# Rotating stone and sorting grapple for 25 to 40 t excavators

## Who needs it
- Demolition and earthworks contractors who sort rubble, set boulders and load beams with one machine.
- They buy through dealers, repair in their own yards and lose money each day the tool stands.

## What it must do
- Lift 6,000 kg.
- Open at least 2,000 mm at the tips.
- Grip with at least 60 kN at the tips at any opening, on 350 bar.
- Shut from fully open within 3.5 s on 150 L/min.
- Keep both jaws within 5 degrees of each other.
- Turn endlessly either way, with at least 6,000 N·m on 140 bar and 10 rpm on 50 L/min.
- Keep its grip if a hose bursts.

## What it must fit
- Hook coupler: hook throats of 66 mm and side lock sockets of 70 mm bore, open from inside. The lock axis lies 618 mm behind and 159 mm below the hook axis, along and square to the coupler's base. Cheeks are 408 mm apart inside.
- Carrier supply: two 1 inch jaw lines and two 1/2 inch rotation lines, with screw couplings. No electricity.

## Limits
- Mass: 2,800 kg at most.
- Height: 2,700 mm at most, so that the stick keeps its reach.
- Width: 1,200 mm at most, for work in trenches.
- Outdoors all year, in dust, mud and rain. Greased by the driver.
- Worn joints must be renewable in an ordinary workshop.

## Business
- 60 a year.
- Works cost: 30,000 euros at most.
- We are a mid-sized steelwork and machining firm with cutting, forming, welding, turning, boring and painting. Regular suppliers cover castings, forgings, gears, heat treatment, plating, plastics, rubber and hydraulics.

**Design reasoning**

## What the loads are

- **Payload.** 6,000 kg weighs 59 kN. I take 2 g for a swinging stick: 118 kN.
- **Tilt.** The worst attitude has the turning axis level and the load at the tips, 1.6 m from the bearing: 118 × 1.6 = 189 kN·m. I design for 200; the jaws' own weight can add some 20 more, which the margin of the ring's screws covers.
- **Turning.** The load gripped 300 mm off centre, on an axis tilted 20 degrees, needs 59 × sin 20° × 0.3 = 6 kN·m.
- **One jaw blocked.** A jaw caught on a foundation receives the other jaw's force too. This case sizes the jaw drive.

## Decisions from the coupler down

**1. Turn on a large ring.** A rotator on one shaft is cheaper. But 200 kN·m on a 150 mm shaft gives about 600 MPa in bending. I buy a 750 mm four-point ball ring. Its inner ring has thirty M16 screws on a 564 mm circle: 4 × 200 / (30 × 0.564) = 47 kN on the worst screw if the seat is stiff. A class 10.9 M16 has a proof load of about 130 kN. That the balls and races carry 220 kN·m isn't shown: the maker's static limit must be had before release, and a larger ring chosen if it falls short. Two 25 mm walls stand in the frame near that circle to stiffen the seat.

**2. Two stock motors.** Each 315 cm³ orbital motor has a 17-tooth pinion in the ring's 102 inner teeth, ratio 6. At 140 bar and 83 % efficiency they give 2 × 702 × 6 × 0.83 = 7.0 kN·m. One larger motor would double the tooth load. At the 170 bar relief setting each pinion carries 8.5 / 0.255 / 2 = 17 kN when driving, and at least 10.2 / 0.255 / 2 = 20 kN when a load turns the frame against trapped oil. The motor's maker has yet to confirm this side load on the shaft. Speed is 50 / 0.63 / 6 = 13 rpm before leakage.

**3. Lay the cylinders from jaw to jaw.** Upright cylinders standing at the pivots' level, 790 mm between pins when closed, would raise the frame from 325 mm above the pivots and take the height past 2,800 mm. Lying ones anchored to the frame would give each jaw one cylinder, and 37 kN at the open tips. Two cylinders floating between the jaws push both with their full force.

**4. 100 mm bore.** At 350 bar the pair pushes 550 kN. The lever is 163 mm when open, and the tip is 1,217 mm from the pivot: 74 kN. Mid-stroke gives 90 kN and shut 78 kN. A 90 mm bore gives just under 60 kN. A 120 mm bore needs 4.0 s to shut; this one needs 6.9 L, or 2.7 s. The 60 mm rod, taken as a strut over the full 1,227 mm, buckles at 876 kN against 275.

**5. Tie the jaws with steel.** A flow divider adds cost and drifts as it leaks. Two parallel links run from above one pivot to below the other. They match the jaws at both stops and leave 3.3 degrees between them in mid-stroke. With one jaw blocked, each link carries up to about 500 kN in pull and 540 kN in push. Its 60 × 60 mm bar bears 168 MPa in push, less a tooling hole. The links are of 450 HB plate.

**6. Let steel end the stroke.** Heel bars land on the frame's lower corners when shut. Each takes 95 kN·m / 2 / 0.127 m = 375 kN on a face 50 mm long. The 20 mm frame side is doubled there to 40 mm, so the mean pressure is 188 MPa. Round bars meet hollowed blocks when open. The pistons stop about 5 mm short of the cap and 3 mm short of the gland.

**7. Jaws as closed boxes.** Skins are 10 mm and sides 20 mm, all of 450 HB wear steel, with S355 ribs behind the lugs. Two prongs pass between three, so the tips cross by 190 mm each side of the middle and hold small stones. Side gaps are 19 mm outside and 89 mm inside. Cast jaws would need two large patterns for 60 sets a year; cut and rolled plate serves the cost aim.

**8. Pins and bushes.** One 80 mm pin crosses each jaw and is held on both sides of each frame boss. The worst boss is the blocked jaw's, where cylinders, links and the stone at the tips all push outward: (550 + 1,054 + 148) / 2 = 876 kN, or 142 MPa on its bush. That rules out bronze bushes; all twelve are case-hardened 16MnCr5 on hardened 42CrMo4 pins. They are drawn for 150 MPa, which leaves little if the two bosses share unequally; that share is still to be worked out.

**9. Lock the oil at the cylinder.** A counterbalance cartridge sits in each cap, so no hose holds the grip. On opening each passes 75 × 7,854 / 5,027 = 117 L/min, within its 150. At its 455 bar setting the barrel's bore bears 177 MPa.

**10. Oil through the middle.** A two-passage rotary joint feeds a manifold under the frame's top. Its spindle floats on shoulder screws, so play in the ring doesn't load its seals. Four 1/2 inch hoses go on to the cylinders. The closing hoses are 670 mm long and the opening ones 510 mm, laid to bend no tighter than 90 mm. The rotation lines stay in the housing with the motors. Spring guards cover the supply hoses where they leave the housing.

**11. Housing and coupler head.** The housing is an S355 box with a top sloping 14 degrees. The head is screwed on with twelve M20 screws and two dowels. Its cheeks are 50 mm wear plate, because the hook throats wear.

## Making 60 a year

- **Plate:** laser for thin pieces, plasma or flame for thick; skins, noses, belly and front cover are rolled. Wear plate is welded with preheat.
- **Datums:** ring seats, motor pilots and joint pilot are cut after welding. Those on the flange are cut in one setting, which fixes the 0.4 mm backlash.
- **Pivots:** bosses are turned from tube, welded in and bored in line.
- **Link lugs:** bored first and welded on a mandrel.
- **Cylinders:** turned caps, pistons and glands; honed tubes; chromed rods with friction-welded eyes.
- **Pinions, pins and bushes:** turned, hardened and ground; pinions are hobbed.
- **Bought:** ring, motors, valves, seals, hoses, fittings and screws.

## Putting it together

1. Weld, machine and paint; press in the bushes.
2. Screw spindle and manifold to the frame.
3. Hang the three-prong jaw with its links; slide in the cylinders and pin them.
4. Hang the second jaw, pin rods and links, connect the hoses and shut the belly hatch.
5. Fit the ring, then the housing. Four outer-ring screws are reached only from the side.
6. Fit the joint case, motors, valve, covers and coupler head.

For service there are fifteen grease nipples. The hatch opens to manifold and hoses, keepers, caps and cross screws come out to free the pins, and bushes press out.

## Check against the brief

| Target | Verdict |
|---|---|
| 6,000 kg | To be tested, once the ring's static limit is known. At 2 g on shut tips each jaw needs 41 kN·m and has 95 |
| Opening 2,000 mm | Met: 2,270 mm |
| Tip force 60 kN | Met by calculation: 74 kN at the weakest point |
| Shut in 3.5 s | Met by calculation: 2.7 s |
| Jaws within 5 degrees | Met: 3.3 degrees at worst, without joint play |
| 6,000 N·m, 10 rpm | Met by calculation: 7,000 N·m and about 12 rpm |
| Endless turning | Met |
| Grip after a hose burst | To be tested; valves are in the caps |
| Coupler and supply | Met: sizes as given, no electric part |
| 2,800 kg | To be weighed: estimate 2,200 kg, while a sum by assemblies comes nearer 2,500 |
| Height 2,700 mm, width 1,200 mm | Met: 2,400 mm, and under 1,100 mm at any angle of the head |
| Weather and greasing | To be tested |
| Joints renewable | Met: screwed keepers and caps, pressed bushes |
| 60 a year, 30,000 euros | Neither shown yet: hours and prices must be added up. Cut plate, stock motors and steel links serve it |

Weak spots that stay open:

- There is no rotation brake. Trapped oil holds the frame, and it slips at 170 bar. That is 10.2 kN·m before friction, while the tilted load at 2 g asks 12. The buyer must say whether it may slip; if not, the motors need brakes.
- With one jaw blocked, the S355 centre ribs reach an estimated 265 MPa. Strain gauges on the first unit must confirm it.
- The four shut stops are dressed by hand until all bear.
- A hose nut passes an estimated 4 mm from a link pin's head when shut. The gap must be worked out with joint play, and the elbow turned further if it closes.

design.py (build123d, millimetres) builds the pieces and their assembly, and ends with product, the parts list, where each made piece names the folder of its shop programs. Its other words: bodies: what moves as one, the first standing still; joins: how the copies of a body hold; joints: a tree, each at 0 in the pose drawn; after: joints that move first; stops: copies that meet at the end of a range; loops: pins that close a linkage; couples: gears, screws, belts and cables; cables: drawn only; order: each copy with the way it comes from, and how far; show: about six seconds of the product at work; stands: false if it is held, hung or bolted down; mounted: what a wall, door or bench holds; slack: loose by nature, but captive; part_of: the larger machine; in_place: wound, tied or threaded where it sits; carries: the load of its use; yearly: how many are made in a year; spec: the ratings, loads, sizes and flows of such a product; drives: what moves each axis; tools: tool points with their payload. Part 1 of 4:

FILE: design.py
"""Rotating stone and sorting grapple for a 25 to 40 t excavator, with two prongs passing between three."""
from math import acos, atan2, cos, degrees, dist, hypot, radians, sin, tan

from build123d import *


FIT = 0.15  # root gap between plates that are welded
PLAY = 0.5  # between plates that only meet or are screwed
LEAD = 1  # lead-in chamfer
SEAL_LEAD, SEAL_LEAD_L = 2, 5.5  # lead-in for a seal: 20 degrees, to ISO 5597
PORT_SPOT_D, PORT_THREAD_L = 34, 17  # sealing face and thread of a G 1/2 port, to ISO 1179
PITCH = {4: 0.7, 6: 1, 8: 1.25, 10: 1.5, 12: 1.75, 16: 2, 20: 2.5}
G_HALF, G_THREE_QUARTERS, G_ONE = (20.955, 1.814), (26.441, 1.814), (33.249, 2.309)  # diameter and pitch; pipe threads to ISO 228
M10_FINE, M27_FINE = (10, 1), (27, 2)

# Axes
PIVOT_X = 512
OPEN, SHUT = 30, -36
HEAD_TURN = -85

# Frame: heights above the jaws' pivots.
FRAME_H, FRAME_TOP_T, FRAME_TOP_L, FRAME_TOP_W = 325, 25, 770, 620
BULGE, DRAIN_W, DRAIN_STEP, DRAIN_Y = 32, 40, 76, 298
SIDE_Y, SIDE_T, SIDE_RING_R, NOSE_GAP = 300, 20, 82, 7
ACCESS_D, ACCESS_Z, WINDOW_L, WINDOW_H = 72, 156, 284, 36
BELLY_TOP, BELLY_T, BELLY_W, BELLY_R, BELLY_SLOPE, BELLY_LEG = -95, 15, 630, 515, 12, 392
CROSS_BAR_W, CROSS_BAR_H = 40, 25
FRAME_WALL_X, FRAME_WALL_T, BARREL_WINDOW_R, HOSE_WAY_Y, ELBOW_WAY_Y, LINK_WINDOW_Y = 250, 25, 72, 92, 86, (10, 76)
HATCH_W, HATCH_FLAT, HATCH_R, HATCH_LAP, HATCH_T, HATCH_SCREW_Y = 230, 30, 25, 44, 10, 80
FRAME_BOSS_D, FRAME_BOSS_L, FRAME_BOSS_Y, NIPPLE_AT = 135, 83, 242, 20
OPEN_STOP_T, SHUT_STOP_T, SHUT_STOP_FACE, SHUT_STOP_BACK = 30, 20, (102, 178), -36
THROAT_R, SHUT_STOP_END = 20, -45  # the radius under the pivot, and the angle at which the stop ends on the boss

# Jaws: x outward and z up from the pivot. A leg is a flat, then a radius rolled through an angle.
NOSE_AT, NOSE_R, NOSE_FLAT, SKIN_T = (150, 98), 90, 10, 10
INNER_HEADING, OUTER_HEADING = -41, -44
INNER_LEGS = [(12, 420, 35), (12, 900, 36.5), (50, 0, 0)]
OUTER_BENDS = [(12, 770, 46), (50, 630, 35.5)]
JAW_HALF, FLARE, JAW_SIDE_T, JAW_EDGE_R, JAW_MIDDLE, SIDE_SHORT = 458, 4, 20, 12, -350, 2
BLADE_L, BLADE_T, ROOT_AT, ROOT_T, NOTCH_R, TIP_R = 430, 30, 100, 20, 60, 30
BROAD_PRONG, SLIM_PRONG, PRONG_LAND = 200, 100, 3
TWO_PRONG_Y = 295
THREE_PRONG_Y = 470
PAD_Y, PAD_L, PAD_W, PAD_T, STUD_D, STUD_H, STUD_ROWS, STUD_STEP, STUD_ROW_STEP = 282, 200, 180, 6, 16, 6, 7, 48, 28
STUD_CHAMFER = 2
LUG_T, OUTER_LUG_Y, MIDDLE_LUG_Y, INNER_LUG_Y, LUG_TOE = 20, 350, 227, 155, (194, 196)
JAW_BOSS_D, LUG_RING_R = 120, 78
OUTER_BOSS_Y, OUTER_BOSS_L, INNER_BOSS_Y, INNER_BOSS_L = 330, 55, 135, 104
STOP_BAR_AT, STOP_BAR_D, STOP_BAR_L = (76, 210), 45, 143
HEEL_ANGLE, HEEL_R, HEEL_BAR_W, HEEL_BAR_H = -44, 152, 50, 70
GUSSET_T = 25
CENTRE_RIB_T, NOSE_RIB_R, RIB_HOLE_D, RIB_HOLES = 20, 420, 70, ((185, 65), (295, -90), (355, -290), (355, -490))

# Pins and bushes
MAIN_PIN_D, MAIN_PIN_L, MAIN_BUSH_D, WASHER_D, WASHER_T = 80, 769, 95, 130, 4
CAP_D, CAP_T, CAP_HUB_D, CAP_HUB_H = 92, 12, 62, 4
DRIVE_AT, DRIVE_PIN_D, DRIVE_PIN_L, DRIVE_BUSH_D, DRIVE_LUG_R = (-20, 200), 70, 112, 80, 55
UPPER_CRANK, LOWER_CRANK, LINK_L, LINK_T, LINK_W, LINK_EYE_R = (-54, 112), (-43, -117), 962, 60, 60, 58
LINK_PIN_D, LINK_PIN_L, LINK_BUSH_D, LINK_LUG_R, LINK_LUG_Y, LINK_LUG_T, CENTRE_LUG_T = 70, 191, 80, 58, 80, 12, 25
UPPER_TOE_H, UPPER_TOE_ANGLE = 6, 110  # where the upper link lugs run out on the nose
PIN_PLAY, BUSH_GRIP, GREASE_W = 0.1, 0.09, 4
LINK_PIN_PLAY = 0.25  # the link lugs are bored first and welded on a mandrel, which holds them in line to 0.2
KEEPER_L, KEEPER_W, KEEPER_T, KEEPER_HOLES, KEEPER_ANGLE, KEEPER_DEPTH, PIN_HEAD = 110, 46, 10, 70, -20, 9, 18
KEEPER_BAR_L, KEEPER_BAR_W, KEEPER_BAR_H = 100, 18, 14

# Cylinders: z along the axis from the base pin.
CYLINDER_Y, BORE, TUBE_D, ROD_D = 191, 100, 130, 60
EYE_R, EYE_T, BASE_FOOT, BASE_FOOT_W, CAP_L, CAP_PORT_AT = 62, 50, 68, 86, 56, 30
ROD_FOOT, ROD_FOOT_W, ROD_NECK_L, CAP_SPIGOT, TUBE_L, ROD_L, PISTON_L = 76, 66, 14, 4, 565, 580, 55
GLAND_FLANGE, GLAND_IN, GLAND_SEAT_D, GLAND_THREAD, PISTON_THREAD, PISTON_SEAT_D = 16, 60, 104, (108, 2), (40, 2), 42
TUBE_PORT_AT, PORT_BOSS_D, PORT_BOSS_H, CAP_SPOT = 510, 36, 34, 3
CARTRIDGE_SPOT_D = 40  # the wide spot face of an M27 x 2 port to ISO 6149
CARTRIDGE_THREAD_L, CAVITY_L, CAVITY_LANDS = 16, 32, ((23, 70), (21, 104))  # diameter and depth of each sealing land
PILOT_DEPTH, LOAD_DEPTH = 25, 95  # where the cartridge's ways meet its cavity
PIPE_D, PIPE_WALL, PIPE_R, PIPE_LEG, PIPE_CAP_SEAT, PIPE_BOSS_SEAT = 8, 1.5, 15, 28, 42, (13, 14)

# Slewing ring and its drive
RING_D, RING_H, RING_GAP, RING_SCREWS, OUTER_CIRCLE = 750, 87, 13, 30, 352
RING_WASHER = (30, 6.5, 3)  # diameter, width and thickness, to ISO 7089
INNER_CIRCLE, RACE_R, BALL_D, RING_SINK = 282, 316, 25, 17
INNER_PILOT, OUTER_PILOT, PILOT_H, PILOT_PLAY = 532, 635, 5, 0.2  # the spigots that centre the rings
MODULE, RING_TEETH, PINION_TEETH, BACKLASH, PINION_FACE, PINION_HUB_D, PINION_HUB_L = 5, 102, 17, 0.4, 60, 70, 20
MOTOR_PILOT, MOTOR_PILOT_H, MOTOR_FLANGE, MOTOR_FLANGE_T, MOTOR_CIRCLE, MOTOR_H = 125, 8, 143, 20, 80, 205
SHAFT_D, SHAFT_L, KEY_W, KEY_H, KEY_L, KEY_SEAT, KEYWAY_TOP = 40, 90, 12, 8, 70, 5, 23.3  # key to DIN 6885
MOTOR_FACE, MOTOR_PORT_Z, MOTOR_PORT_Y, VALVE_T, VALVE_W, VALVE_H = 68, 175, 22, 55, 290, 80

# Rotary joint and manifold
SPINDLE_D, SPINDLE_FOOT_D, SPINDLE_FOOT_T, SPINDLE_SPIGOT_D, SPINDLE_SPIGOT_L, SPINDLE_CIRCLE = 100, 175, 18, 110, 35, 70
CASE_D, CASE_H, CASE_FOOT_D, CASE_FOOT_T, CASE_CIRCLE, CASE_SPOT = 170, 150, 216, 15, 95, 81
CASE_PILOT, CASE_PILOT_H, END_FLOAT = 120, 6, 4
CASE_PORTS, CASE_SEALS, CASE_GUIDES, GALLERY_W, GALLERY_D = (62, 104), (39, 80, 121), (12, 133), 22, 120
SEAL_W, SEAL_D, GUIDE_W, GUIDE_D, OIL_WAY_D, OIL_WAY_X = 6.3, 110, 12, 103, 25, 21
JOINT_COVER_D, JOINT_COVER_T, JOINT_COVER_CIRCLE = 125, 10, 34
DRIVER_D, DRIVER_L, DRIVER_HOLE, STUD_END_L = 16, 20, 18, 18  # shoulder screws to ISO 7379, G 1 stud ends to ISO 1179
MANIFOLD_X, MANIFOLD_L, MANIFOLD_W, MANIFOLD_H, MANIFOLD_SCREW_Y, MANIFOLD_SPOT = -105, 150, 120, 78, 38, 1.5
ROD_PORT, CAP_PORT, MANIFOLD_DOWELS = (-70, -21), (25, -58), ((-36, -30), (-36, 30))
MANIFOLD_ELBOW_ANGLE, CAP_ELBOW_ANGLE = -125, 30  # the closing hose's ends: from the level, and from the barrel's axis, clear of the link pin

# Housing: x toward the cover, y across, heights above the ring flange.
FLANGE_T, HOUSING_H, TILT = 25, 310, 14
WALL_Y, WALL_T, WALL_FOOT, WALL_FRONT, WALL_FRONT_H, WALL_REAR = 212, 20, 300, 332, 112, -370
HORN_X, HORN_W, HORN_H, DRIVER_WAY_D = 317, 8, 6, 38
HOSE_WINDOW, HOSE_WINDOW_Z, SIGHT_HOLE_D, SIGHT_HOLE_AT = (134, 112), 82, 30, (234, 101)
CROSS_WALL_X, CROSS_WALL_T, CROSS_WINDOW_Y, CROSS_WINDOW_W, CROSS_WINDOW_Z = 121.5, 15, 122, 90, 130
TOP_FRONT, TOP_REAR, TOP_W, TOP_T = 280, -475, 488, 25
BULKHEAD_AT, BIG_GUSSET_X, SMALL_GUSSET_X, WALL_GUSSET_T = (68, 246), 112, -95, 20
COVER_X, COVER_T, COVER_R, COVER_REAR, COVER_BOTTOM, COVER_TOP = 398, 8, 64, 266, 25, 373
COVER_SCREW_X, COVER_SCREW_Z, STUB_Y, STUB_Z, STUB_D, STUB_WALL, STUB_L, STUB_HOLE = 288, (96, 279), 132, 205, 80, 5, 40, 50
REAR_COVER_BOTTOM, REAR_COVER_TOP, REAR_SCREW_Z = 42, 183, (70, 155)
LOCK_WASHER_T, COVER_WASHER, REAR_WASHER = 2.5, (19.5, 13), (16.6, 10.7)  # wedge-lock pairs to DIN 25201-4 for M12 and M10: outside and bore
RING_PLUG_ANGLE, TEETH_NIPPLE_ANGLE = -81, -100
BADGE_D, PLATE_T, TYPE_PLATE, TYPE_PLATE_AT = 88, 1.5, (100, 56), (-300, 135)

# Coupler head, on the sloping top of the housing
BASE_FRONT, BASE_REAR, BASE_W, BASE_T = 303, -500, 536, 30
CHEEK_Y, CHEEK_T, HOOK_AT, HOOK_R, LOCK_AT, EYE_HOLE_AT = 254, 50, (250, 267), 33, (-368, 108), (-108, 210)
LOCK_BORE, LOCK_SEAT_D, LOCK_COLLAR_D, LOCK_COLLAR_L, LOCK_HEX, LOCK_HEX_L, LOCK_HEX_R = 70, 90, 125, 27, 104, 27, 20
LOCK_DEPTH = 70
HEAD_SCREW_X, HEAD_SCREW_Y = (-370, -275, -225, 95, 145, 195), 165  # three beside each foot of a cheek, where it stiffens the base
DOWEL_AT = ((-420, 0), (220, 0))

# Supply hoses. A flat spring guard: hose, strip and pitch, then its length on the ferrule, the radius and angle of its bend, and its straight end.
SUPPLY_L, SUPPLY_FLATS, BULKHEAD_L, TAIL_L, TAIL_FLATS, FERRULE = 118, 46, 44, 52, 27, 0.96
BIG_GUARD, SMALL_GUARD = (40, (2, 7), 11, 30, 230, 93, 70), (22, (1.5, 5), 8, 14, 72, 93, 250)
BIG_COUPLING, SMALL_COUPLING, HOSE_LIFT = (72, 245), (38, 150), 120


def polar(radius, angle, about=(0, 0)):
    return about[0] + radius * cos(radians(angle)), about[1] + radius * sin(radians(angle))


def swung(point, angle):
    return polar(hypot(*point), degrees(atan2(point[1], point[0])) + angle)


def leg_end(start, heading, legs):
    for flat, radius, angle in legs:
        start = polar(radius, heading + 90 - angle, polar(radius, heading - 90, polar(flat, heading, start)))
        heading -= angle
    return start, heading


MOTOR_X = MODULE * (RING_TEETH - PINION_TEETH) / 2
TUBE_AT = BASE_FOOT + CAP_L
RING_ANGLES = [(k + 0.5) * 360 / RING_SCREWS for k in range(RING_SCREWS)]
BELLY_START = polar(BELLY_LEG, 180 + BELLY_SLOPE, polar(BELLY_R, 90 + BELLY_SLOPE, (0, BELLY_TOP - BELLY_R)))
BELLY_LINE = (BELLY_START, BELLY_SLOPE, [(BELLY_LEG, BELLY_R, 2 * BELLY_SLOPE), (BELLY_LEG, 0, 0)], -BELLY_T)
NOSE_START = polar(NOSE_FLAT, INNER_HEADING, polar(NOSE_R, INNER_HEADING - 90, NOSE_AT))
NOSE_LEGS = [(NOSE_FLAT, NOSE_R, INNER_HEADING + 180 - OUTER_HEADING), (NOSE_FLAT, 0, 0)]
OUTER_START = leg_end(NOSE_START, INNER_HEADING + 180, NOSE_LEGS)[0]
BLADE_START, BLADE_HEADING = leg_end(NOSE_START, INNER_HEADING, INNER_LEGS)
BACK_START, BACK_HEADING = leg_end(OUTER_START, OUTER_HEADING, OUTER_BENDS)
BACK_ON_BLADE = swung((BACK_START[0] - BLADE_START[0], BACK_START[1] - BLADE_START[1]), -BLADE_HEADING)
TAPER = BLADE_HEADING - BACK_HEADING
OUTER_LEGS = [*OUTER_BENDS, ((ROOT_AT - FIT - BACK_ON_BLADE[0]) / cos(radians(TAPER)), 0, 0)]
WIDE, NARROW = 1, -1
PIVOT_Z = -polar(BLADE_T, BLADE_HEADING + 90, polar(BLADE_L, BLADE_HEADING, BLADE_START))[1]
FRAME_TOP = PIVOT_Z + FRAME_H
FLANGE_TOP = FRAME_TOP + RING_GAP + RING_H + FLANGE_T
CASE_AT = RING_GAP + RING_H + FLANGE_T - PILOT_H  # above the spindle's seat
SPINDLE_TOP = CASE_AT + CASE_H + END_FLOAT
LID_AT = COVER_TOP - COVER_T - 2


def back_height(along):
    """Depth of the jaw's back behind the gripping face of its blade."""
    return BACK_ON_BLADE[1] - (along - BACK_ON_BLADE[0]) * tan(radians(TAPER))


def inside_half(flare, z):
    """Half the room between a jaw's side plates."""
    return JAW_HALF - JAW_SIDE_T - flare * tan(radians(FLARE)) * z


def blade_half(flare, along, behind):
    return inside_half(flare, polar(behind, BLADE_HEADING + 90, polar(along, BLADE_HEADING, BLADE_START))[1]) - FIT


def under_top(x):
    """Height of the underside of the housing's top plate."""
    return HOUSING_H + x * tan(radians(TILT)) - TOP_T / cos(radians(TILT))


def belly_top(x):
    """Height of the belly's flat leg above the pivots."""
    return BELLY_START[1] - (x + BELLY_START[0]) * tan(radians(BELLY_SLOPE))


def belt(corners):
    """The face inside a belt laid anticlockwise round circles (x, y, r); r < 0 is hollow, r = 0 a corner."""
    runs = []
    for a, b in zip(corners, corners[1:] + corners[:1]):
        normal = degrees(atan2(b[1] - a[1], b[0] - a[0]) - acos((a[2] - b[2]) / dist(a[:2], b[:2])))
        runs.append((polar(a[2], normal, a), polar(b[2], normal, b), normal))
    edges = []
    for corner, before, after in zip(corners, runs[-1:] + runs, runs):
        if corner[2]:
            sweep = (after[2] - before[2]) % 360 - 360 * (corner[2] < 0)
            edges.append(Edge.make_three_point_arc(before[1], polar(corner[2], before[2] + sweep / 2, corner), after[0]))
        edges.append(Edge.make_line(after[0], after[1]))
    return Face(Wire(edges))


def rolled_line(start, heading, legs, left):
    edges = []
    for flat, radius, angle in legs:
        centre = polar(radius, heading - 90, polar(flat, heading, start))
        spots = [polar(radius + left, heading + 90 - angle * share, centre) for share in (0, 0.5, 1)]
        edges.append(Edge.make_line(polar(left, heading + 90, start), spots[0]))
        if angle:
            edges.append(Edge.make_three_point_arc(*spots))
        start, heading = leg_end(start, heading, [(flat, radius, angle)])
    return edges


def between(one, other):
    face = Face(Wire([*one, *other, Edge.make_line(one[0] @ 0, other[0] @ 0), Edge.make_line(one[-1] @ 1, other[-1] @ 1)]))
    return face if face.normal_at().Z > 0 else -face


def rolled_section(start, heading, legs, under, thickness):
    return between(rolled_line(start, heading, legs, under), rolled_line(start, heading, legs, under + thickness))


def jaw_profile(grow, end):
    """The jaw's side view, grown by so much, and cut off so far along the blade."""
    back = rolled_line(NOSE_START, INNER_HEADING + 180, [NOSE_LEGS[0], (NOSE_FLAT + OUTER_BENDS[0][0], *OUTER_BENDS[0][1:]), OUTER_BENDS[1], (200, 0, 0)], grow)
    face = rolled_line(NOSE_START, INNER_HEADING, [*INNER_LEGS[:-1], (200, 0, 0)], -grow)
    outline = Face(Wire([*back, *face, Edge.make_line(back[-1] @ 1, face[-1] @ 1)]))
    beyond = Pos(*BLADE_START) * Rot(0, 0, BLADE_HEADING) * Pos(end + 200, 50) * Face.make_rect(400, 400)
    outline = (outline - beyond).faces()[0]
    return outline if outline.normal_at().Z > 0 else -outline


def hole(at, along, d, depth, **more):
    return {"at": list(at), "along": list(along), "d": d, "depth": depth, **more}


def tapped(at, along, size, thread, depth=None):
    """A tapped hole; a blind one is drilled three pitches deeper than its thread."""
    major, pitch = size if isinstance(size, tuple) else (size, PITCH[size])
    core = round(major - pitch, 1) if major < 13 else round(2 * (major - pitch)) / 2
    return hole(at, along, core, depth or thread + 3 * pitch, tap=major, pitch=pitch, tap_depth=thread)


def nipple_holes(at, inward, wall):
    """The M10 x 1 thread of a grease nipple, and its way through the wall."""
    return [tapped(at, inward, M10_FINE, 7, 10), hole(at, inward, 4, wall + 1)]


def oil_port(at, inward, spot, depth):
    """The spot face and the thread of a G 1/2 port."""
    return [hole(at, inward, PORT_SPOT_D, spot, angle=180), tapped(Vector(at) + Vector(inward) * spot, inward, G_HALF, PORT_THREAD_L, depth)]


def drill(holes):
    """Cuts the holes from the piece that is being built. Threads are plain, at their major diameter."""
    cutters = []
    for h in holes:
        plane = Plane(h["at"], z_dir=h["along"])
        steps = [(h["d"] / 2, h["depth"])] if h.get("angle") == 180 else [(h["d"] / 2, h["depth"]), (0, h["depth"] + 0.3 * h["d"])]
        if "ream" in h:
            steps = [(h["ream"] / 2, 0), (h["ream"] / 2, h["depth"]), *steps]
        elif "tap" in h:
            steps = [(h["tap"] / 2, 0), (h["tap"] / 2, h["tap_depth"]), *([(h["d"] / 2, h["tap_depth"]), *steps] if h["depth"] > h["tap_depth"] else [])]
        elif "countersink" in h:
            steps = [(h["countersink"] / 2, 0), (h["d"] / 2, (h["countersink"] - h["d"]) / 2), *steps]
        else:
            steps = [(h["d"] / 2, 0), *steps]
        steps += [(0, steps[-1][1])] * bool(steps[-1][0])
        section = Face(Wire.make_polygon([(0, 0, 0), *((r, 0, z) for r, z in steps)]))
        cutters.append(plane * Solid.revolve(section, 360, Axis.Z))
    add(cutters, mode=Mode.SUBTRACT)


def ring_section(inside, outside, z0, z1):
    """The section of a ring or groove about z, by its diameters."""
    return Face(Wire.make_polygon([(inside / 2, 0, z0), (outside / 2, 0, z0), (outside / 2, 0, z1), (inside / 2, 0, z1)]))


def turned_section(*corners):
    """The section of a taper or relief about z, by the diameter and height of each corner."""
    return Face(Wire.make_polygon([(d / 2, 0, z) for d, z in corners]))


def seal_lead(d, end, inward):
    """What is turned off the end of a shaft to lead it into its seals."""
    return turned_section((d - 2 * SEAL_LEAD, end), (d, end), (d, end + inward * SEAL_LEAD_L))


def rims(part, d, *heights):
    return [e for e in part.edges().filter_by(GeomType.CIRCLE) if abs(2 * e.radius - d) < 1e-3 and any(abs(e.arc_center.Z - z) < 1e-3 for z in heights)]


def gear_outline(teeth, inner, outer, thicker, phase):
    """Involute teeth of 20 degrees between two radii, a tooth centred on the angle phase."""
    pitch = MODULE * teeth / 2
    base = pitch * cos(radians(20))
    roll = lambda r: degrees(tan(acos(min(base / r, 1))) - acos(min(base / r, 1)))
    half = lambda r: 90 / teeth + degrees(thicker / 2 / pitch) + roll(pitch) - roll(r)
    foot = max(inner, base)
    radii = [foot + (outer - foot) * share for share in (0, 0.15, 0.4, 0.7, 1)] if teeth < 50 else [foot, (foot + outer) / 2, outer]
    edges = []
    for k in range(teeth):
        at, step = phase + k * 360 / teeth, 360 / teeth
        for side in (-1, 1):
            spots = [polar(r, at + side * half(r)) for r in radii]
            edges += [Edge.make_three_point_arc(*spots[i:i + 3]) for i in range(0, len(spots) - 1, 2)]
            if foot > inner:
                edges.append(Edge.make_line(polar(inner, at + side * half(foot)), spots[0]))
        edges.append(Edge.make_three_point_arc(*(polar(outer, at + side * half(outer)) for side in (-1, 0, 1))))
        edges.append(Edge.make_three_point_arc(*(polar(inner, a) for a in (at + half(foot), at + step / 2, at + step - half(foot)))))
    face = Face(Wire(edges))
    return face if face.normal_at().Z > 0 else -face


UP, DOWN = (0, 0, 1), (0, 0, -1)
ON_BASE = (Align.CENTER, Align.CENTER, Align.MIN)
UNDER = (Align.CENTER, Align.CENTER, Align.MAX)

# ---------------------------------------------------------------- coupler head

HEAD_SCREWS = [(x, side * HEAD_SCREW_Y) for side in (-1, 1) for x in HEAD_SCREW_X]
BASE_HOLES = [*(hole((*at, BASE_T), DOWN, 22, BASE_T) for at in HEAD_SCREWS), *(hole((*at, BASE_T), DOWN, 20, BASE_T, ream=20.2) for at in DOWEL_AT)]


def make_coupler_base():
    with BuildPart() as base:
        with BuildSketch(), Locations(((BASE_FRONT + BASE_REAR) / 2, 0)):
            RectangleRounded(BASE_FRONT - BASE_REAR, BASE_W, 12)
        extrude(amount=BASE_T)
        drill(BASE_HOLES)
    return base.part


def make_coupler_cheek():
    """The hook's throat and the socket's seat are milled after welding, in line with the other cheek's."""
    with BuildPart() as cheek:
        with BuildSketch():
            add(belt([(-452, BASE_T, 0), (-217, BASE_T, 0), (-190, 60, -25), (70, 60, -25), (98, BASE_T, 0), (BASE_FRONT - 4, BASE_T, 0), (276, 266, 84), (230, 328, 21),
                      (*HOOK_AT, -HOOK_R), (-30, -98, 400), (-356, 218, -30), (*LOCK_AT, 72)]))
            with Locations(Pos(*EYE_HOLE_AT) * Rot(0, 0, 3)):
                add(belt([(56, 0, 26), (0, -100, 140), (-56, 0, 26), (0, 100, 140)]), mode=Mode.SUBTRACT)
            with Locations(LOCK_AT):
                Circle(LOCK_SEAT_D / 2, mode=Mode.SUBTRACT)
        extrude(amount=CHEEK_T)
    return cheek.part


def socket_blank():
    with BuildPart() as blank:
        Cylinder(LOCK_COLLAR_D / 2, LOCK_COLLAR_L, align=ON_BASE)
        Cylinder((LOCK_SEAT_D - PIN_PLAY) / 2, CHEEK_T, align=UNDER)
        Cylinder(LOCK_HEX / 2 + 6, LOCK_COLLAR_L + LOCK_HEX_L, align=ON_BASE)
        with Locations((0, 0, -CHEEK_T)):
            Cylinder(LOCK_BORE / 2, LOCK_DEPTH, align=ON_BASE, mode=Mode.SUBTRACT)
        chamfer(rims(blank, LOCK_BORE, -CHEEK_T), 4)
        chamfer(rims(blank, LOCK_SEAT_D - PIN_PLAY, -CHEEK_T) + rims(blank, LOCK_COLLAR_D, LOCK_COLLAR_L), 2)
    return blank.part


def make_lock_socket():
    """Takes the coupler's side-acting lock bolt."""
    with BuildPart() as socket:
        add(socket_blank())
        with BuildSketch(Plane.XY.offset(LOCK_COLLAR_L)):
            Circle(LOCK_COLLAR_D / 2)
            add(belt([(*polar((LOCK_HEX / 2 - LOCK_HEX_R) / cos(radians(30)), angle), LOCK_HEX_R) for angle in range(0, 360, 60)]), mode=Mode.SUBTRACT)
        extrude(amount=LOCK_HEX_L, mode=Mode.SUBTRACT)
    return socket.part


# ---------------------------------------------------------------- housing

MOTOR_SCREWS = [polar(MOTOR_CIRCLE, angle) for angle in range(45, 360, 90)]
CASE_SCREWS = [polar(CASE_CIRCLE, angle) for angle in range(45, 360, 90)]
# The inner ring's screws are tightened through the plug's hole as the frame turns under it; the nipple greases the teeth.
FLANGE_PLATE = FLANGE_T + PILOT_H
RING_PLUG_HOLE = tapped((*polar(INNER_CIRCLE, RING_PLUG_ANGLE), FLANGE_T), DOWN, G_THREE_QUARTERS, FLANGE_PLATE, FLANGE_PLATE)
TEETH_NIPPLE_HOLES = nipple_holes((*polar(MODULE * RING_TEETH / 2, TEETH_NIPPLE_ANGLE), FLANGE_T), DOWN, FLANGE_PLATE)
OUTER_RING_SCREWS = [polar(OUTER_CIRCLE, angle) for angle in RING_ANGLES]
FLANGE_MOTOR_SCREWS = [(end * MOTOR_X + x, y) for end in (1, -1) for x, y in MOTOR_SCREWS]
FLANGE_HOLES = [*(hole((*at, 0), UP, 17.5, FLANGE_T) for at in OUTER_RING_SCREWS),
                *(tapped((*at, -PILOT_H), UP, 12, FLANGE_PLATE, FLANGE_PLATE) for at in FLANGE_MOTOR_SCREWS + CASE_SCREWS)]
# The screws under the housing's top that its opening doesn't uncover.
COVERED_SCREWS = [*((x, y) for x, y in OUTER_RING_SCREWS if x < 0 and abs(y) < WALL_Y), *FLANGE_MOTOR_SCREWS[:4]]
TOP_HOLES = [*(tapped((*at, TOP_T), DOWN, 20, TOP_T, TOP_T) for at in HEAD_SCREWS), *(hole((*at, TOP_T), DOWN, 19.5, TOP_T, ream=19.97) for at in DOWEL_AT)]
WALL_HOLES = [*(tapped((COVER_SCREW_X, z, WALL_T), DOWN, 12, WALL_T, WALL_T) for z in COVER_SCREW_Z), tapped((*BULKHEAD_AT, WALL_T), DOWN, G_HALF, WALL_T, WALL_T),
              *(tapped((WALL_REAR, z, WALL_T / 2), (1, 0, 0), 10, 21) for z in REAR_SCREW_Z)]
COVER_Y = WALL_Y + PLAY + COVER_T
COVER_LEGS = [(COVER_X - COVER_R - COVER_T - COVER_REAR, COVER_R + COVER_T, 90), (2 * (COVER_Y - COVER_R - COVER_T), COVER_R + COVER_T, 90), (COVER_X - COVER_R - COVER_T - COVER_REAR, 0, 0)]
COVER_LINE = ((COVER_REAR, COVER_Y), 0, COVER_LEGS, -COVER_T)
COVER_NOTCH = [(COVER_REAR, 325), (312, 341), (315, COVER_TOP)]
COVER_HOLES = [*(hole((COVER_X, side * STUB_Y, STUB_Z), (-1, 0, 0), STUB_HOLE, COVER_T + 2, angle=180) for side in (-1, 1)),
               *(hole((COVER_SCREW_X, side * COVER_Y, z), (0, -side, 0), 13.5, COVER_T) for side in (-1, 1) for z in COVER_SCREW_Z)]


def flange_blank():
    with BuildPart() as blank:
        with Locations((0, 0, FLANGE_T)):
            Cylinder(RING_D / 2, FLANGE_PLATE, align=UNDER)
        Hole(CASE_PILOT / 2)
        with Locations((MOTOR_X, 0), (-MOTOR_X, 0)):
            Hole(MOTOR_PILOT / 2)
    return blank.part


def make_ring_flange():
    """The ring's seat and spigot and the pilots of motors and joint are cut in one setting, from below, after welding: they fix the backlash."""
    with BuildPart() as flange:
        add(flange_blank())
        revolve(ring_section(OUTER_PILOT - PILOT_PLAY, RING_D + 2, -PILOT_H, 0), Axis.Z, mode=Mode.SUBTRACT)
        chamfer(rims(flange, MOTOR_PILOT, FLANGE_T) + rims(flange, CASE_PILOT, FLANGE_T) + rims(flange, OUTER_PILOT - PILOT_PLAY, -PILOT_H), LEAD)
        drill([*FLANGE_HOLES, RING_PLUG_HOLE, *TEETH_NIPPLE_HOLES])
    return flange.part


def make_housing_wall():
    """The front cover hangs by its lid on the wall's horn while its screws are worked."""
    horn = [(WALL_FRONT, LID_AT), (HORN_X + HORN_W, LID_AT), (HORN_X + HORN_W, LID_AT + HORN_H), (HORN_X, LID_AT + HORN_H), (HORN_X, COVER_NOTCH[1][1])]
    with BuildPart() as wall:
        with BuildSketch():
            Polygon((-WALL_FOOT, 0), (WALL_FOOT, 0), (WALL_FRONT, WALL_FRONT_H), *horn, (COVER_REAR, under_top(COVER_REAR)),
                    (WALL_REAR, under_top(WALL_REAR)), (WALL_REAR, REAR_COVER_BOTTOM), (-WALL_FOOT, COVER_BOTTOM), align=None)
            with Locations((0, HOSE_WINDOW_Z)):
                SlotOverall(*HOSE_WINDOW, rotation=90, mode=Mode.SUBTRACT)
            with Locations(SIGHT_HOLE_AT):
                Circle(SIGHT_HOLE_D / 2, mode=Mode.SUBTRACT)
        extrude(amount=WALL_T)
        drill(WALL_HOLES)
    return wall.part


def cross_wall(x, window_height):
    with BuildPart() as wall:
        with BuildSketch():
            Rectangle(2 * (WALL_Y - WALL_T - FIT), under_top(x - CROSS_WALL_T / 2) - FIT, align=(Align.CENTER, Align.MIN))
            with Locations(*((side * CROSS_WINDOW_Y, CROSS_WINDOW_Z) for side in (-1, 1))):
                RectangleRounded(CROSS_WINDOW_W, window_height, 25, align=(Align.CENTER, Align.MIN), mode=Mode.SUBTRACT)
        extrude(amount=CROSS_WALL_T)
    return wall.part


def make_front_cross_wall():
    return cross_wall(CROSS_WALL_X, 145)


def make_rear_cross_wall():
    return cross_wall(-CROSS_WALL_X, 85)


def wall_gusset(top, toe):
    with BuildPart() as gusset:
        with BuildSketch():
            Polygon((WALL_Y, 0), (toe, 0), (toe, 8), (WALL_Y + 16, top), (WALL_Y, top), align=None)
        extrude(amount=WALL_GUSSET_T)
    return gusset.part


def make_tall_gusset():
    return wall_gusset(under_top(BIG_GUSSET_X - WALL_GUSSET_T / 2) - FIT, 312)


def make_short_gusset():
    return wall_gusset(145, 320)


def make_housing_top():
    with BuildPart() as top:
        with BuildSketch():
            with Locations(((TOP_FRONT + TOP_REAR) / 2, 0)):
                RectangleRounded(TOP_FRONT - TOP_REAR, TOP_W, 35)
            with Locations((-104, 0)):
                RectangleRounded(436, 224, 25, mode=Mode.SUBTRACT)
            with Locations(*((x / cos(radians(TILT)) - TOP_T / 2 * tan(radians(TILT)), y) for x, y in COVERED_SCREWS)):
                Circle(DRIVER_WAY_D / 2, mode=Mode.SUBTRACT)  # ways for a straight driver
        extrude(amount=TOP_T)
        drill(TOP_HOLES)
    return top.part


def make_front_cover():
    with BuildPart() as cover:
        extrude(Pos(0, 0, COVER_BOTTOM) * rolled_section(*COVER_LINE, COVER_T), COVER_TOP - COVER_BOTTOM)
        with BuildSketch(Plane.XZ):
            Polygon(*COVER_NOTCH, (COVER_REAR, COVER_TOP), align=None)
        extrude(amount=COVER_Y, both=True, mode=Mode.SUBTRACT)
        drill(COVER_HOLES)
    return cover.part


def make_cover_lid():
    front, half, radius = COVER_X - COVER_T - FIT, COVER_Y - COVER_T - FIT, COVER_R - FIT
    with BuildPart() as lid:
        with BuildSketch():
            add(belt([(282, -half, 0), (front - radius, radius - half, radius), (front - radius, half - radius, radius), (282, half, 0)]))
            with Locations(*((HORN_X + HORN_W / 2, side * WALL_Y) for side in (-1, 1))):
                Rectangle(HORN_W + 2, 2 * WALL_T + 4, mode=Mode.SUBTRACT)
        extrude(amount=COVER_T)
    return lid.part


def tube(d, wall, length):
    with BuildPart() as piece:
        Cylinder(d / 2, length, align=ON_BASE)
        Hole(d / 2 - wall)
    return piece.part


def make_cover_stub():
    return tube(STUB_D, STUB_WALL, STUB_L)


def make_rear_cover():
    with BuildPart() as cover:
        with BuildSketch():
            with Locations((0, (REAR_COVER_BOTTOM + REAR_COVER_TOP) / 2)):
                RectangleRounded(2 * WALL_Y + 12, REAR_COVER_TOP - REAR_COVER_BOTTOM, 8)
            with Locations(*((side * (WALL_Y - WALL_T / 2), z) for side in (-1, 1) for z in REAR_SCREW_Z)):
                Circle(5.5, mode=Mode.SUBTRACT)
        extrude(amount=COVER_T)
    return cover.part


def make_badge_plate():
    with BuildPart() as badge:
        Cylinder(BADGE_D / 2, PLATE_T, align=ON_BASE)
    return badge.part


def make_type_plate():
    with BuildPart() as plate:
        with BuildSketch():
            RectangleRounded(*TYPE_PLATE, 3)
        extrude(amount=PLATE_T)
    return plate.part


# ---------------------------------------------------------------- slewing drive

RING_NIPPLES = [(*polar(RING_D / 2 - 7, 78.5), z) for z in (24, 54)]
RING_NIPPLE_WAY = (*polar(-1, 78.5), 0)
OUTER_RING_HOLES = [*(tapped((*polar(OUTER_CIRCLE, angle), RING_H), DOWN, 16, 40, 40) for angle in RING_ANGLES), *(tapped(at, RING_NIPPLE_WAY, M10_FINE, 7, 7) for at in RING_NIPPLES)]
RING_SEAL_GROOVE = (2 * RACE_R - 13, 2 * RACE_R - 3, 2, 7)
SET_SCREW_Z = PINION_FACE + PINION_HUB_L / 2
PINION_HOLES = [tapped((PINION_HUB_D / 2, 0, SET_SCREW_Z), (-1, 0, 0), 8, 14, 14)]
VALVE_SCREWS = [(side * 34, MOTOR_PORT_Z + step) for side in (-1, 1) for step in (-19, 19)]
MOTOR_HOLES = [*(tapped((MOTOR_FACE, y, z), (-1, 0, 0), 8, 18, 18) for y, z in VALVE_SCREWS), *(tapped((MOTOR_FACE, side * MOTOR_PORT_Y, MOTOR_PORT_Z), (-1, 0, 0), G_HALF, 16, 16) for side in (-1, 1))]
VALVE_TAILS = [(side * y, z) for side in (-1, 1) for y, z in ((125, 30), (125, -10))]


def ball_track(d, z):
    return Pos(0, 0, z) * Solid.make_torus(RACE_R, d / 2)


def make_slewing_outer_ring():
    with BuildPart() as ring:
        revolve(ring_section(OUTER_PILOT, RING_D, 0, RING_H), Axis.Z)
        chamfer(rims(ring, RING_D, 0, RING_H), 1.5)
        add(ball_track(BALL_D + 0.1, (RING_H - RING_GAP) / 2), mode=Mode.SUBTRACT)
        drill([hole(Vector(at) - Vector(RING_NIPPLE_WAY) * 8, RING_NIPPLE_WAY, 24, 8, angle=180) for at in RING_NIPPLES])
        drill(OUTER_RING_HOLES)
    return ring.part


def make_slewing_inner_ring():
    pitch = MODULE * RING_TEETH / 2
    with BuildPart() as ring:
        Cylinder(RACE_R - 1.5, RING_H, align=ON_BASE)
        Cylinder(INNER_PILOT / 2, PILOT_H + 2, align=ON_BASE, mode=Mode.SUBTRACT)
        extrude(gear_outline(RING_TEETH, pitch - 0.7 * MODULE, pitch + 1.25 * MODULE, BACKLASH / 2, HEAD_TURN), RING_H, mode=Mode.SUBTRACT)
        add(ball_track(BALL_D, (RING_H + RING_GAP) / 2))  # the row of balls
        revolve(ring_section(*RING_SEAL_GROOVE), Axis.Z, mode=Mode.SUBTRACT)
        with Locations(*((*polar(INNER_CIRCLE, angle + 90), RING_H) for angle in RING_ANGLES)):
            CounterBoreHole(8.75, 13, RING_SINK)
    return ring.part


def make_ring_seal():
    """Its foot is squeezed in the inner ring's groove, and its lip runs under the outer ring."""
    r, low, high = RING_SEAL_GROOVE[1] / 2, RING_SEAL_GROOVE[2] - 0.5, RING_SEAL_GROOVE[3] + 0.5
    with BuildPart() as seal:
        with BuildSketch(Plane.XZ):
            Polygon((r - 3.5, low), (r + 4, low), (r + 13, RING_GAP - 2), (r + 12, RING_GAP + 0.3), (r + 3, high), (r - 3.5, high), align=None)
        revolve(axis=Axis.Z)
    return seal.part


def make_motor_case():
    with BuildPart() as case:
        with BuildSketch():
            RectangleRounded(MOTOR_FLANGE, MOTOR_FLANGE, 15)
            with Locations(*MOTOR_SCREWS):
                Circle(6.75, mode=Mode.SUBTRACT)
        extrude(amount=MOTOR_FLANGE_T)
        Cylinder(MOTOR_PILOT / 2 - 0.03, MOTOR_PILOT_H, align=UNDER)
        chamfer(rims(case, MOTOR_PILOT - 0.06, -MOTOR_PILOT_H), LEAD)
        Cylinder(56, 90, align=ON_BASE)
        with Locations((0, 0, 90)):
            Cylinder(65, 55, align=ON_BASE)
        with BuildSketch(Plane.XY.offset(145)):
            with Locations((MOTOR_FACE, 0)):
                RectangleRounded(MOTOR_FACE + 55, 90, 4, align=(Align.MAX, Align.CENTER))
        extrude(amount=MOTOR_H - 145)
        with Locations((0, 0, -MOTOR_PILOT_H)):
            Cylinder(25.05, 120, align=ON_BASE, mode=Mode.SUBTRACT)
        drill(MOTOR_HOLES)
    return case.part


def key_outline(play):
    with BuildSketch(Plane.YZ.offset(SHAFT_D / 2 - KEY_SEAT)) as outline, Locations((0, 5 + KEY_L / 2 - SHAFT_L)):
        SlotOverall(KEY_L + play, KEY_W + play, rotation=90)
    return outline.sketch


def make_motor_shaft():
    with BuildPart() as shaft:
        with Locations((0, 0, PINION_FACE + PINION_HUB_L - SHAFT_L)):
            Cylinder(25, 121, align=ON_BASE)
            Cylinder(SHAFT_D / 2 - 0.01, PINION_FACE + PINION_HUB_L, align=UNDER)
        chamfer(rims(shaft, SHAFT_D - 0.02, -SHAFT_L), LEAD)
        extrude(key_outline(0), KEY_H, mode=Mode.SUBTRACT)
    return shaft.part


def make_shaft_key():
    with BuildPart() as key:
        extrude(key_outline(-0.02), KEY_H)
    return key.part


def pinion_blank():
    with BuildPart() as blank:
        Cylinder(MODULE * (PINION_TEETH + 2) / 2, PINION_FACE, align=ON_BASE)
        Cylinder(PINION_HUB_D / 2, PINION_FACE + PINION_HUB_L, align=ON_BASE)
        Hole(SHAFT_D / 2)
        chamfer(rims(blank, SHAFT_D, 0, PINION_FACE + PINION_HUB_L) + rims(blank, PINION_HUB_D, PINION_FACE + PINION_HUB_L), LEAD)
        chamfer(rims(blank, MODULE * (PINION_TEETH + 2), 0), 2)
    return blank.part


def make_pinion():
    pitch, root = MODULE * PINION_TEETH / 2, MODULE * (PINION_TEETH / 2 - 1.25)
    with BuildPart() as pinion:
        add(pinion_blank())
        with BuildSketch() as gaps:
            Circle(pitch + 3 * MODULE)
            add(gear_outline(PINION_TEETH, root, pitch + 1.1 * MODULE, -BACKLASH / 2, 0), mode=Mode.SUBTRACT)
            fillet([corner for corner in gaps.vertices() if hypot(corner.X, corner.Y) < root + 0.01], MODULE / 2)
        extrude(amount=PINION_FACE, mode=Mode.SUBTRACT)
        Box(KEYWAY_TOP, KEY_W, PINION_FACE + PINION_HUB_L, align=(Align.MIN, Align.CENTER, Align.MIN), mode=Mode.SUBTRACT)
        drill(PINION_HOLES)
    return pinion.part


def hose_tail(flats, length):
    """A hose end with its swivel nut and crimped ferrule, along z."""
    with BuildPart() as tail:
        Cylinder(0.37 * flats, length, align=ON_BASE)
        with BuildSketch(Plane.XY.offset(0.15 * length)):
            RegularPolygon(flats / 2, 6, major_radius=False)
        extrude(amount=0.33 * length)
        with Locations((0, 0, length)):
            Cylinder(FERRULE * flats / 2, 0.45 * length, align=UNDER)
    return tail.part


def make_rotation_valve():
    """Flanged on the front motor: two cross-port relief valves, and a flow regulator behind each cover stub."""
    with BuildPart() as valve:
        with Locations((VALVE_T / 2, 0, 10)):
            Box(VALVE_T, VALVE_W + 14, VALVE_H)
        with BuildSketch(Plane.YZ.offset(VALVE_T)):
            with Locations(*((side * y, z) for side in (-1, 1) for y, z in ((STUB_Y, STUB_Z - MOTOR_PORT_Z), (75, 0)))):
                RegularPolygon(13.5, 6, major_radius=False)
        extrude(amount=30)
        add([Pos(0, y, z) * Rot(0, -90, 0) * TAIL for y, z in VALVE_TAILS])
        drill([hole((VALVE_T, y, z - MOTOR_PORT_Z), (-1, 0, 0), 9, VALVE_T, angle=180) for y, z in VALVE_SCREWS])
    return valve.part


TAIL = hose_tail(TAIL_FLATS, TAIL_L)

# ---------------------------------------------------------------- rotary joint

SPINDLE_SCREWS = [polar(SPINDLE_CIRCLE, angle) for angle in range(0, 360, 60)]
JOINT_COVER_SCREWS = [polar(JOINT_COVER_CIRCLE, angle) for angle in (90, 210, 330)]
OIL_WAYS = [(side, CASE_AT + z) for side, z in zip((-1, 1), CASE_PORTS)]
# The cross holes open in shallow reliefs, so that the seals pass over no edge.
SPINDLE_RELIEFS = [[(SPINDLE_D, z + (GALLERY_W + SEAL_LEAD_L) / 2), (SPINDLE_D - SEAL_LEAD, z + GALLERY_W / 2),
                    (SPINDLE_D - SEAL_LEAD, z - GALLERY_W / 2), (SPINDLE_D, z - (GALLERY_W + SEAL_LEAD_L) / 2)] for _, z in OIL_WAYS]
SPINDLE_HOLES = [*(hole((side * OIL_WAY_X, 0, -SPINDLE_SPIGOT_L), UP, OIL_WAY_D, z + SPINDLE_SPIGOT_L - 5) for side, z in OIL_WAYS),
                 *(hole((side * SPINDLE_D / 2, 0, z), (-side, 0, 0), 20, SPINDLE_D / 2 - OIL_WAY_X) for side, z in OIL_WAYS),
                 *(hole((*at, SPINDLE_FOOT_T), DOWN, DRIVER_HOLE, SPINDLE_FOOT_T) for at in SPINDLE_SCREWS),
                 *(tapped((0, side * MANIFOLD_SCREW_Y, -SPINDLE_SPIGOT_L), UP, 12, 26) for side in (-1, 1)),
                 *(hole((*at, -SPINDLE_SPIGOT_L), UP, 7.8, 12, ream=8.1) for at in MANIFOLD_DOWELS),
                 *(tapped((*at, SPINDLE_TOP), DOWN, 8, 13) for at in JOINT_COVER_SCREWS)]
CASE_HOLES = [*(hole((*at, CASE_FOOT_T), DOWN, 13.5, CASE_FOOT_T) for at in CASE_SCREWS),
              *(each for side, z in zip((-1, 1), CASE_PORTS) for each in (
                  hole((0, side * CASE_D / 2, z), (0, -side, 0), 48, CASE_D / 2 - CASE_SPOT, angle=180),
                  {**tapped((0, side * CASE_SPOT, z), (0, -side, 0), G_ONE, STUD_END_L + 1, CASE_SPOT - GALLERY_D / 2 + 2), "angle": 180}))]
CASE_BORE = SPINDLE_D + 0.4
CASE_GROOVES = [*((SPINDLE_D, GALLERY_D, z - GALLERY_W / 2, z + GALLERY_W / 2) for z in CASE_PORTS), *((SPINDLE_D, SEAL_D, z, z + SEAL_W) for z in CASE_SEALS),
                *((SPINDLE_D, GUIDE_D, z, z + GUIDE_W) for z in CASE_GUIDES)]
JOINT_COVER_HOLES = [hole((*at, JOINT_COVER_T), DOWN, 9, JOINT_COVER_T, countersink=18) for at in JOINT_COVER_SCREWS]
FACE_SEAL_D, FACE_SEAL_H = 34, 2.3
# Each line comes down from the spindle and is divided between the two cylinders; a plug shuts the opening line's lengthwise way.
MANIFOLD_PORTS = [*(oil_port((x, side * MANIFOLD_W / 2, z), (0, -side, 0), MANIFOLD_SPOT, MANIFOLD_W / 2) for side in (-1, 1) for x, z in (CAP_PORT, ROD_PORT)),
                  oil_port((MANIFOLD_X, 0, ROD_PORT[1]), (1, 0, 0), MANIFOLD_SPOT, -MANIFOLD_X - OIL_WAY_X)]
MANIFOLD_HOLES = [*(hole((0, side * MANIFOLD_SCREW_Y, 0), DOWN, 13.5, MANIFOLD_H) for side in (-1, 1)),
                  *(hole((side * OIL_WAY_X, 0, 0), DOWN, FACE_SEAL_D, FACE_SEAL_H, angle=180) for side in (-1, 1)),
                  *(hole((side * OIL_WAY_X, 0, 0), DOWN, 22, -z) for side, (_, z) in ((-1, ROD_PORT), (1, CAP_PORT))),
                  *(hole((*at, 0), DOWN, 7.8, 12, ream=7.98) for at in MANIFOLD_DOWELS), *(each for port in MANIFOLD_PORTS for each in port)]


def spindle_blank():
    with BuildPart() as blank:
        Cylinder(SPINDLE_D / 2, SPINDLE_TOP, align=ON_BASE)
        Cylinder(SPINDLE_FOOT_D / 2, SPINDLE_FOOT_T, align=ON_BASE)
        Cylinder(SPINDLE_SPIGOT_D / 2, SPINDLE_SPIGOT_L, align=UNDER)
        revolve([seal_lead(SPINDLE_D, SPINDLE_TOP, -1), *(turned_section(*relief) for relief in SPINDLE_RELIEFS)], Axis.Z, mode=Mode.SUBTRACT)
        chamfer(rims(blank, SPINDLE_SPIGOT_D, -SPINDLE_SPIGOT_L) + rims(blank, SPINDLE_FOOT_D, 0, SPINDLE_FOOT_T), LEAD)
    return blank.part


def make_joint_spindle():
    """It floats in its case: the shoulder screws only turn it, so the slewing ring's play doesn't load the seals.
    Its spigot holds the manifold 5 mm under the frame's top, and its cover stands clear of the case."""
    with BuildPart() as spindle:
        add(spindle_blank())
        drill(SPINDLE_HOLES)
    return spindle.part

def case_blank():
    with BuildPart() as blank:
        Cylinder(CASE_D / 2, CASE_H, align=ON_BASE)
        Cylinder(CASE_FOOT_D / 2, CASE_FOOT_T, align=ON_BASE)
        Cylinder((CASE_PILOT - PIN_PLAY) / 2, CASE_PILOT_H, align=UNDER)
        Hole(CASE_BORE / 2)
        chamfer(rims(blank, CASE_BORE, -CASE_PILOT_H, CASE_H) + rims(blank, CASE_D, CASE_H) + rims(blank, CASE_FOOT_D, 0, CASE_FOOT_T) + rims(blank, CASE_PILOT - PIN_PLAY, -CASE_PILOT_H), LEAD)
        revolve([ring_section(*groove) for groove in CASE_GROOVES], Axis.Z, mode=Mode.SUBTRACT)
    return blank.part


def make_joint_case():
    with BuildPart() as case:
        add(case_blank())
        drill(CASE_HOLES)
    return case.part


def make_joint_cover():
    with BuildPart() as cover:
        Cylinder(JOINT_COVER_D / 2, JOINT_COVER_T, align=ON_BASE)
        drill(JOINT_COVER_HOLES)
    return cover.part


def make_manifold():
    with BuildPart() as manifold:
        with Locations((MANIFOLD_X + MANIFOLD_L / 2, 0)):
            Box(MANIFOLD_L, MANIFOLD_W, MANIFOLD_H, align=UNDER)
        drill(MANIFOLD_HOLES)
    return manifold.part


# ---------------------------------------------------------------- frame

FRAME_PLATE = FRAME_TOP_T + PILOT_H
FRAME_TOP_HOLES = [*(tapped((*polar(INNER_CIRCLE, angle + 90), FRAME_TOP_T), DOWN, 16, FRAME_TOP_T, FRAME_TOP_T) for angle in RING_ANGLES),
                   *(tapped((*at, FRAME_PLATE), DOWN, 12, FRAME_PLATE, FRAME_PLATE) for at in SPINDLE_SCREWS)]
BAR_OPEN = swung(STOP_BAR_AT, OPEN)
SEAT_AT = polar(PLAY, degrees(atan2(BAR_OPEN[1], BAR_OPEN[0])) - 90, BAR_OPEN)
SHUT_FACE = [polar(FIT, HEEL_ANGLE + SHUT - 90, polar(radius, HEEL_ANGLE + SHUT)) for radius in SHUT_STOP_FACE]
# The lower corner of a side and of its shut stop, from the belly's end round to the pivot.
FRAME_CORNER = [(-BELLY_START[0] - PIVOT_X, BELLY_START[1] + FIT, 0), (*SHUT_FACE[1], 0), (*polar(THROAT_R, HEEL_ANGLE + SHUT + 90, SHUT_FACE[0]), -THROAT_R), (0, 0, SIDE_RING_R)]
# The hatch spans the belly's arch and runs out on both flat legs: x along a leg, from the arch's end, and z down.
HATCH_LEGS = [Rot(0, turn, 0) * Pos(*polar(BELLY_R, 90 - BELLY_SLOPE, (0, BELLY_TOP - BELLY_R))) * Rot(0, 0, -BELLY_SLOPE) * Rot(90, 0, 0) for turn in (0, 180)]
HATCH_SCREWS = [leg * Pos(HATCH_FLAT + HATCH_LAP / 2, side * HATCH_SCREW_Y, BELLY_T) for leg in HATCH_LEGS for side in (-1, 1)]
HATCH_LINE = (polar(BELLY_LEG - HATCH_FLAT - HATCH_LAP, BELLY_SLOPE, BELLY_START), BELLY_SLOPE,
              [(HATCH_FLAT + HATCH_LAP, BELLY_R, 2 * BELLY_SLOPE), (HATCH_FLAT + HATCH_LAP, 0, 0)], -BELLY_T - FIT - HATCH_T)
BELLY_HOLES = [tapped(at.position, -at.z_axis.direction, 12, BELLY_T, BELLY_T) for at in HATCH_SCREWS]
HATCH_HOLES = [hole((at * Pos(0, 0, FIT + HATCH_T)).position, -at.z_axis.direction, 13.5, HATCH_T, countersink=27) for at in HATCH_SCREWS]
FRAME_BOSS_HOLES = nipple_holes((FRAME_BOSS_D / 2, 0, NIPPLE_AT), (-1, 0, 0), (FRAME_BOSS_D - MAIN_BUSH_D) / 2)


def frame_top_blank():
    edge = FRAME_TOP_W / 2
    with BuildPart() as blank:
        with BuildSketch():
            RectangleRounded(FRAME_TOP_L, FRAME_TOP_W, 12)
            Circle(edge + BULGE)
            with Locations(*((k * DRAIN_STEP, side * (DRAIN_Y + 50)) for k in range(-2, 3) for side in (-1, 1))):
                RectangleRounded(DRAIN_W, 100, 8, mode=Mode.SUBTRACT)
            Circle(SPINDLE_SPIGOT_D / 2 + 3, mode=Mode.SUBTRACT)
        extrude(amount=FRAME_PLATE)
    return blank.part


def make_frame_top():
    """Faced flat within 0.15 after welding, round the spigot that centres the inner ring."""
    with BuildPart() as top:
        add(frame_top_blank())
        revolve(ring_section(INNER_PILOT - PILOT_PLAY, 2 * FRAME_TOP_L, FRAME_TOP_T, FRAME_PLATE), Axis.Z, mode=Mode.SUBTRACT)
        chamfer(rims(top, INNER_PILOT - PILOT_PLAY, FRAME_PLATE), LEAD)
        drill(FRAME_TOP_HOLES)
    return top.part


def make_frame_side():
    """Above each pivot the edge sweeps round the nose of the open jaw."""
    top = FRAME_H - FRAME_TOP_T
    end = [*FRAME_CORNER, (*swung(NOSE_AT, OPEN), -NOSE_R - NOSE_GAP), (-26, 192, 0), (*SEAT_AT, -26), (-52, 254, 0), (FRAME_TOP_L / 2 - PIVOT_X, top, 0)]
    end = [(x + PIVOT_X, z, r) for x, z, r in end] + [(WINDOW_L / 2, top, 0), (WINDOW_L / 2 - 15, top - WINDOW_H + 15, -15)]
    with BuildPart() as side:
        with BuildSketch():
            add(belt([(0, BELLY_TOP - BELLY_R + FIT, -BELLY_R), *end, *((-x, z, r) for x, z, r in reversed(end))]))
            with Locations((0, ACCESS_Z)):
                Circle(ACCESS_D / 2, mode=Mode.SUBTRACT)
            with Locations((PIVOT_X, 0), (-PIVOT_X, 0)):
                Circle(FRAME_BOSS_D / 2 + FIT, mode=Mode.SUBTRACT)
        extrude(amount=SIDE_T)
    return side.part


def make_belly_plate():
    with BuildPart() as belly:
        extrude(rolled_section(*BELLY_LINE, BELLY_T), BELLY_W / 2, both=True)
        with BuildSketch(*(Plane(leg) for leg in HATCH_LEGS)), Locations((HATCH_FLAT, 0)):
            RectangleRounded(5 * HATCH_FLAT, HATCH_W, HATCH_R, align=(Align.MAX, Align.CENTER))
        extrude(amount=3 * BELLY_T, both=True, mode=Mode.SUBTRACT)
        Box(2 * BELLY_R * sin(radians(BELLY_SLOPE)) - HATCH_FLAT, BELLY_R, HATCH_W, mode=Mode.SUBTRACT)
        drill(BELLY_HOLES)
    return belly.part


def make_hatch_cover():
    """Behind it the manifold's screws and the hoses are reached from below."""
    with BuildPart() as cover:
        extrude(rolled_section(*HATCH_LINE, HATCH_T), (HATCH_W + HATCH_LAP) / 2, both=True)
        drill(HATCH_HOLES)
    return cover.part


def make_cross_bar():
    with BuildPart() as bar:
        Box(CROSS_BAR_W, BELLY_W, CROSS_BAR_H, align=UNDER)
    return bar.part


def frame_wall(link_window, barrel_window):
    """Stands under the slewing ring's screws and squares the frame."""
    half, foot, top = SIDE_Y - SIDE_T - FIT, belly_top(FRAME_WALL_X - FRAME_WALL_T / 2) + FIT, FRAME_H - FRAME_TOP_T - FIT
    with BuildPart() as wall:
        with BuildSketch():
            with Locations((0, foot)):
                Rectangle(half, top - foot, align=Align.MIN)
            add(belt([*barrel_window, (SIDE_Y, 85, 0), (SIDE_Y, 205, 0), (CYLINDER_Y, hypot(*DRIVE_AT), BARREL_WINDOW_R), (ELBOW_WAY_Y + 20, 160, 20)]), mode=Mode.SUBTRACT)
            with Locations((LINK_WINDOW_Y[0], link_window[0])):
                RectangleRounded(LINK_WINDOW_Y[1] - LINK_WINDOW_Y[0], link_window[1] - link_window[0], 10, align=Align.MIN, mode=Mode.SUBTRACT)
            with Locations((INNER_CIRCLE * sin(radians(2 * 360 / RING_SCREWS)), top)):
                SlotOverall(44, 26, rotation=90, mode=Mode.SUBTRACT)  # room for a ring screw's tip
            mirror(about=Plane.YZ)
        extrude(amount=FRAME_WALL_T)
    return wall.part


def make_cap_end_wall():
    return frame_wall((-6, 127), [(HOSE_WAY_Y + 20, -5, 20)])


def make_rod_end_wall():
    return frame_wall((-150, 4), [(ELBOW_WAY_Y + 20, 105, 20), (CYLINDER_Y, 45, 35)])


def sleeve(d, bore, length):
    with BuildPart() as piece:
        Cylinder(d / 2, length, align=ON_BASE)
        Hole(bore / 2)
        chamfer(piece.edges().filter_by(GeomType.CIRCLE), LEAD)
    return piece.part


def make_frame_boss():
    with BuildPart() as boss:
        add(sleeve(FRAME_BOSS_D, MAIN_BUSH_D, FRAME_BOSS_L))
        drill(FRAME_BOSS_HOLES)
    return boss.part


def make_open_stop():
    """All four are tacked on against their bars, with the jaws open, so that they share the cylinders' pull."""
    with BuildPart() as stop:
        extrude(belt([(-98, 218, 0), (-46, 184, 0), (-28, 194, 0), (*SEAT_AT, -STOP_BAR_D / 2 - PLAY), (-54, 250, 0), (-96, 254, 0)]), OPEN_STOP_T)
    return stop.part


def make_shut_stop():
    """Doubles the side's corner from the pivot boss to the belly, and is welded all round.
    The four faces are dressed by hand until all heel bars bear; they end the closing stroke, with 375 kN each at 350 bar."""
    back = [(SHUT_STOP_BACK, z, 0) for z in (SIDE_RING_R, belly_top(PIVOT_X + SHUT_STOP_BACK) + FIT)]
    with BuildPart() as stop:
        with BuildSketch():
            add(belt([*back, *FRAME_CORNER]))
            Rectangle(4 * SIDE_RING_R, 2 * SIDE_RING_R, rotation=SHUT_STOP_END, align=(Align.CENTER, Align.MIN), mode=Mode.SUBTRACT)
            Circle(FRAME_BOSS_D / 2 + FIT, mode=Mode.SUBTRACT)
        extrude(amount=SHUT_STOP_T)
    return stop.part
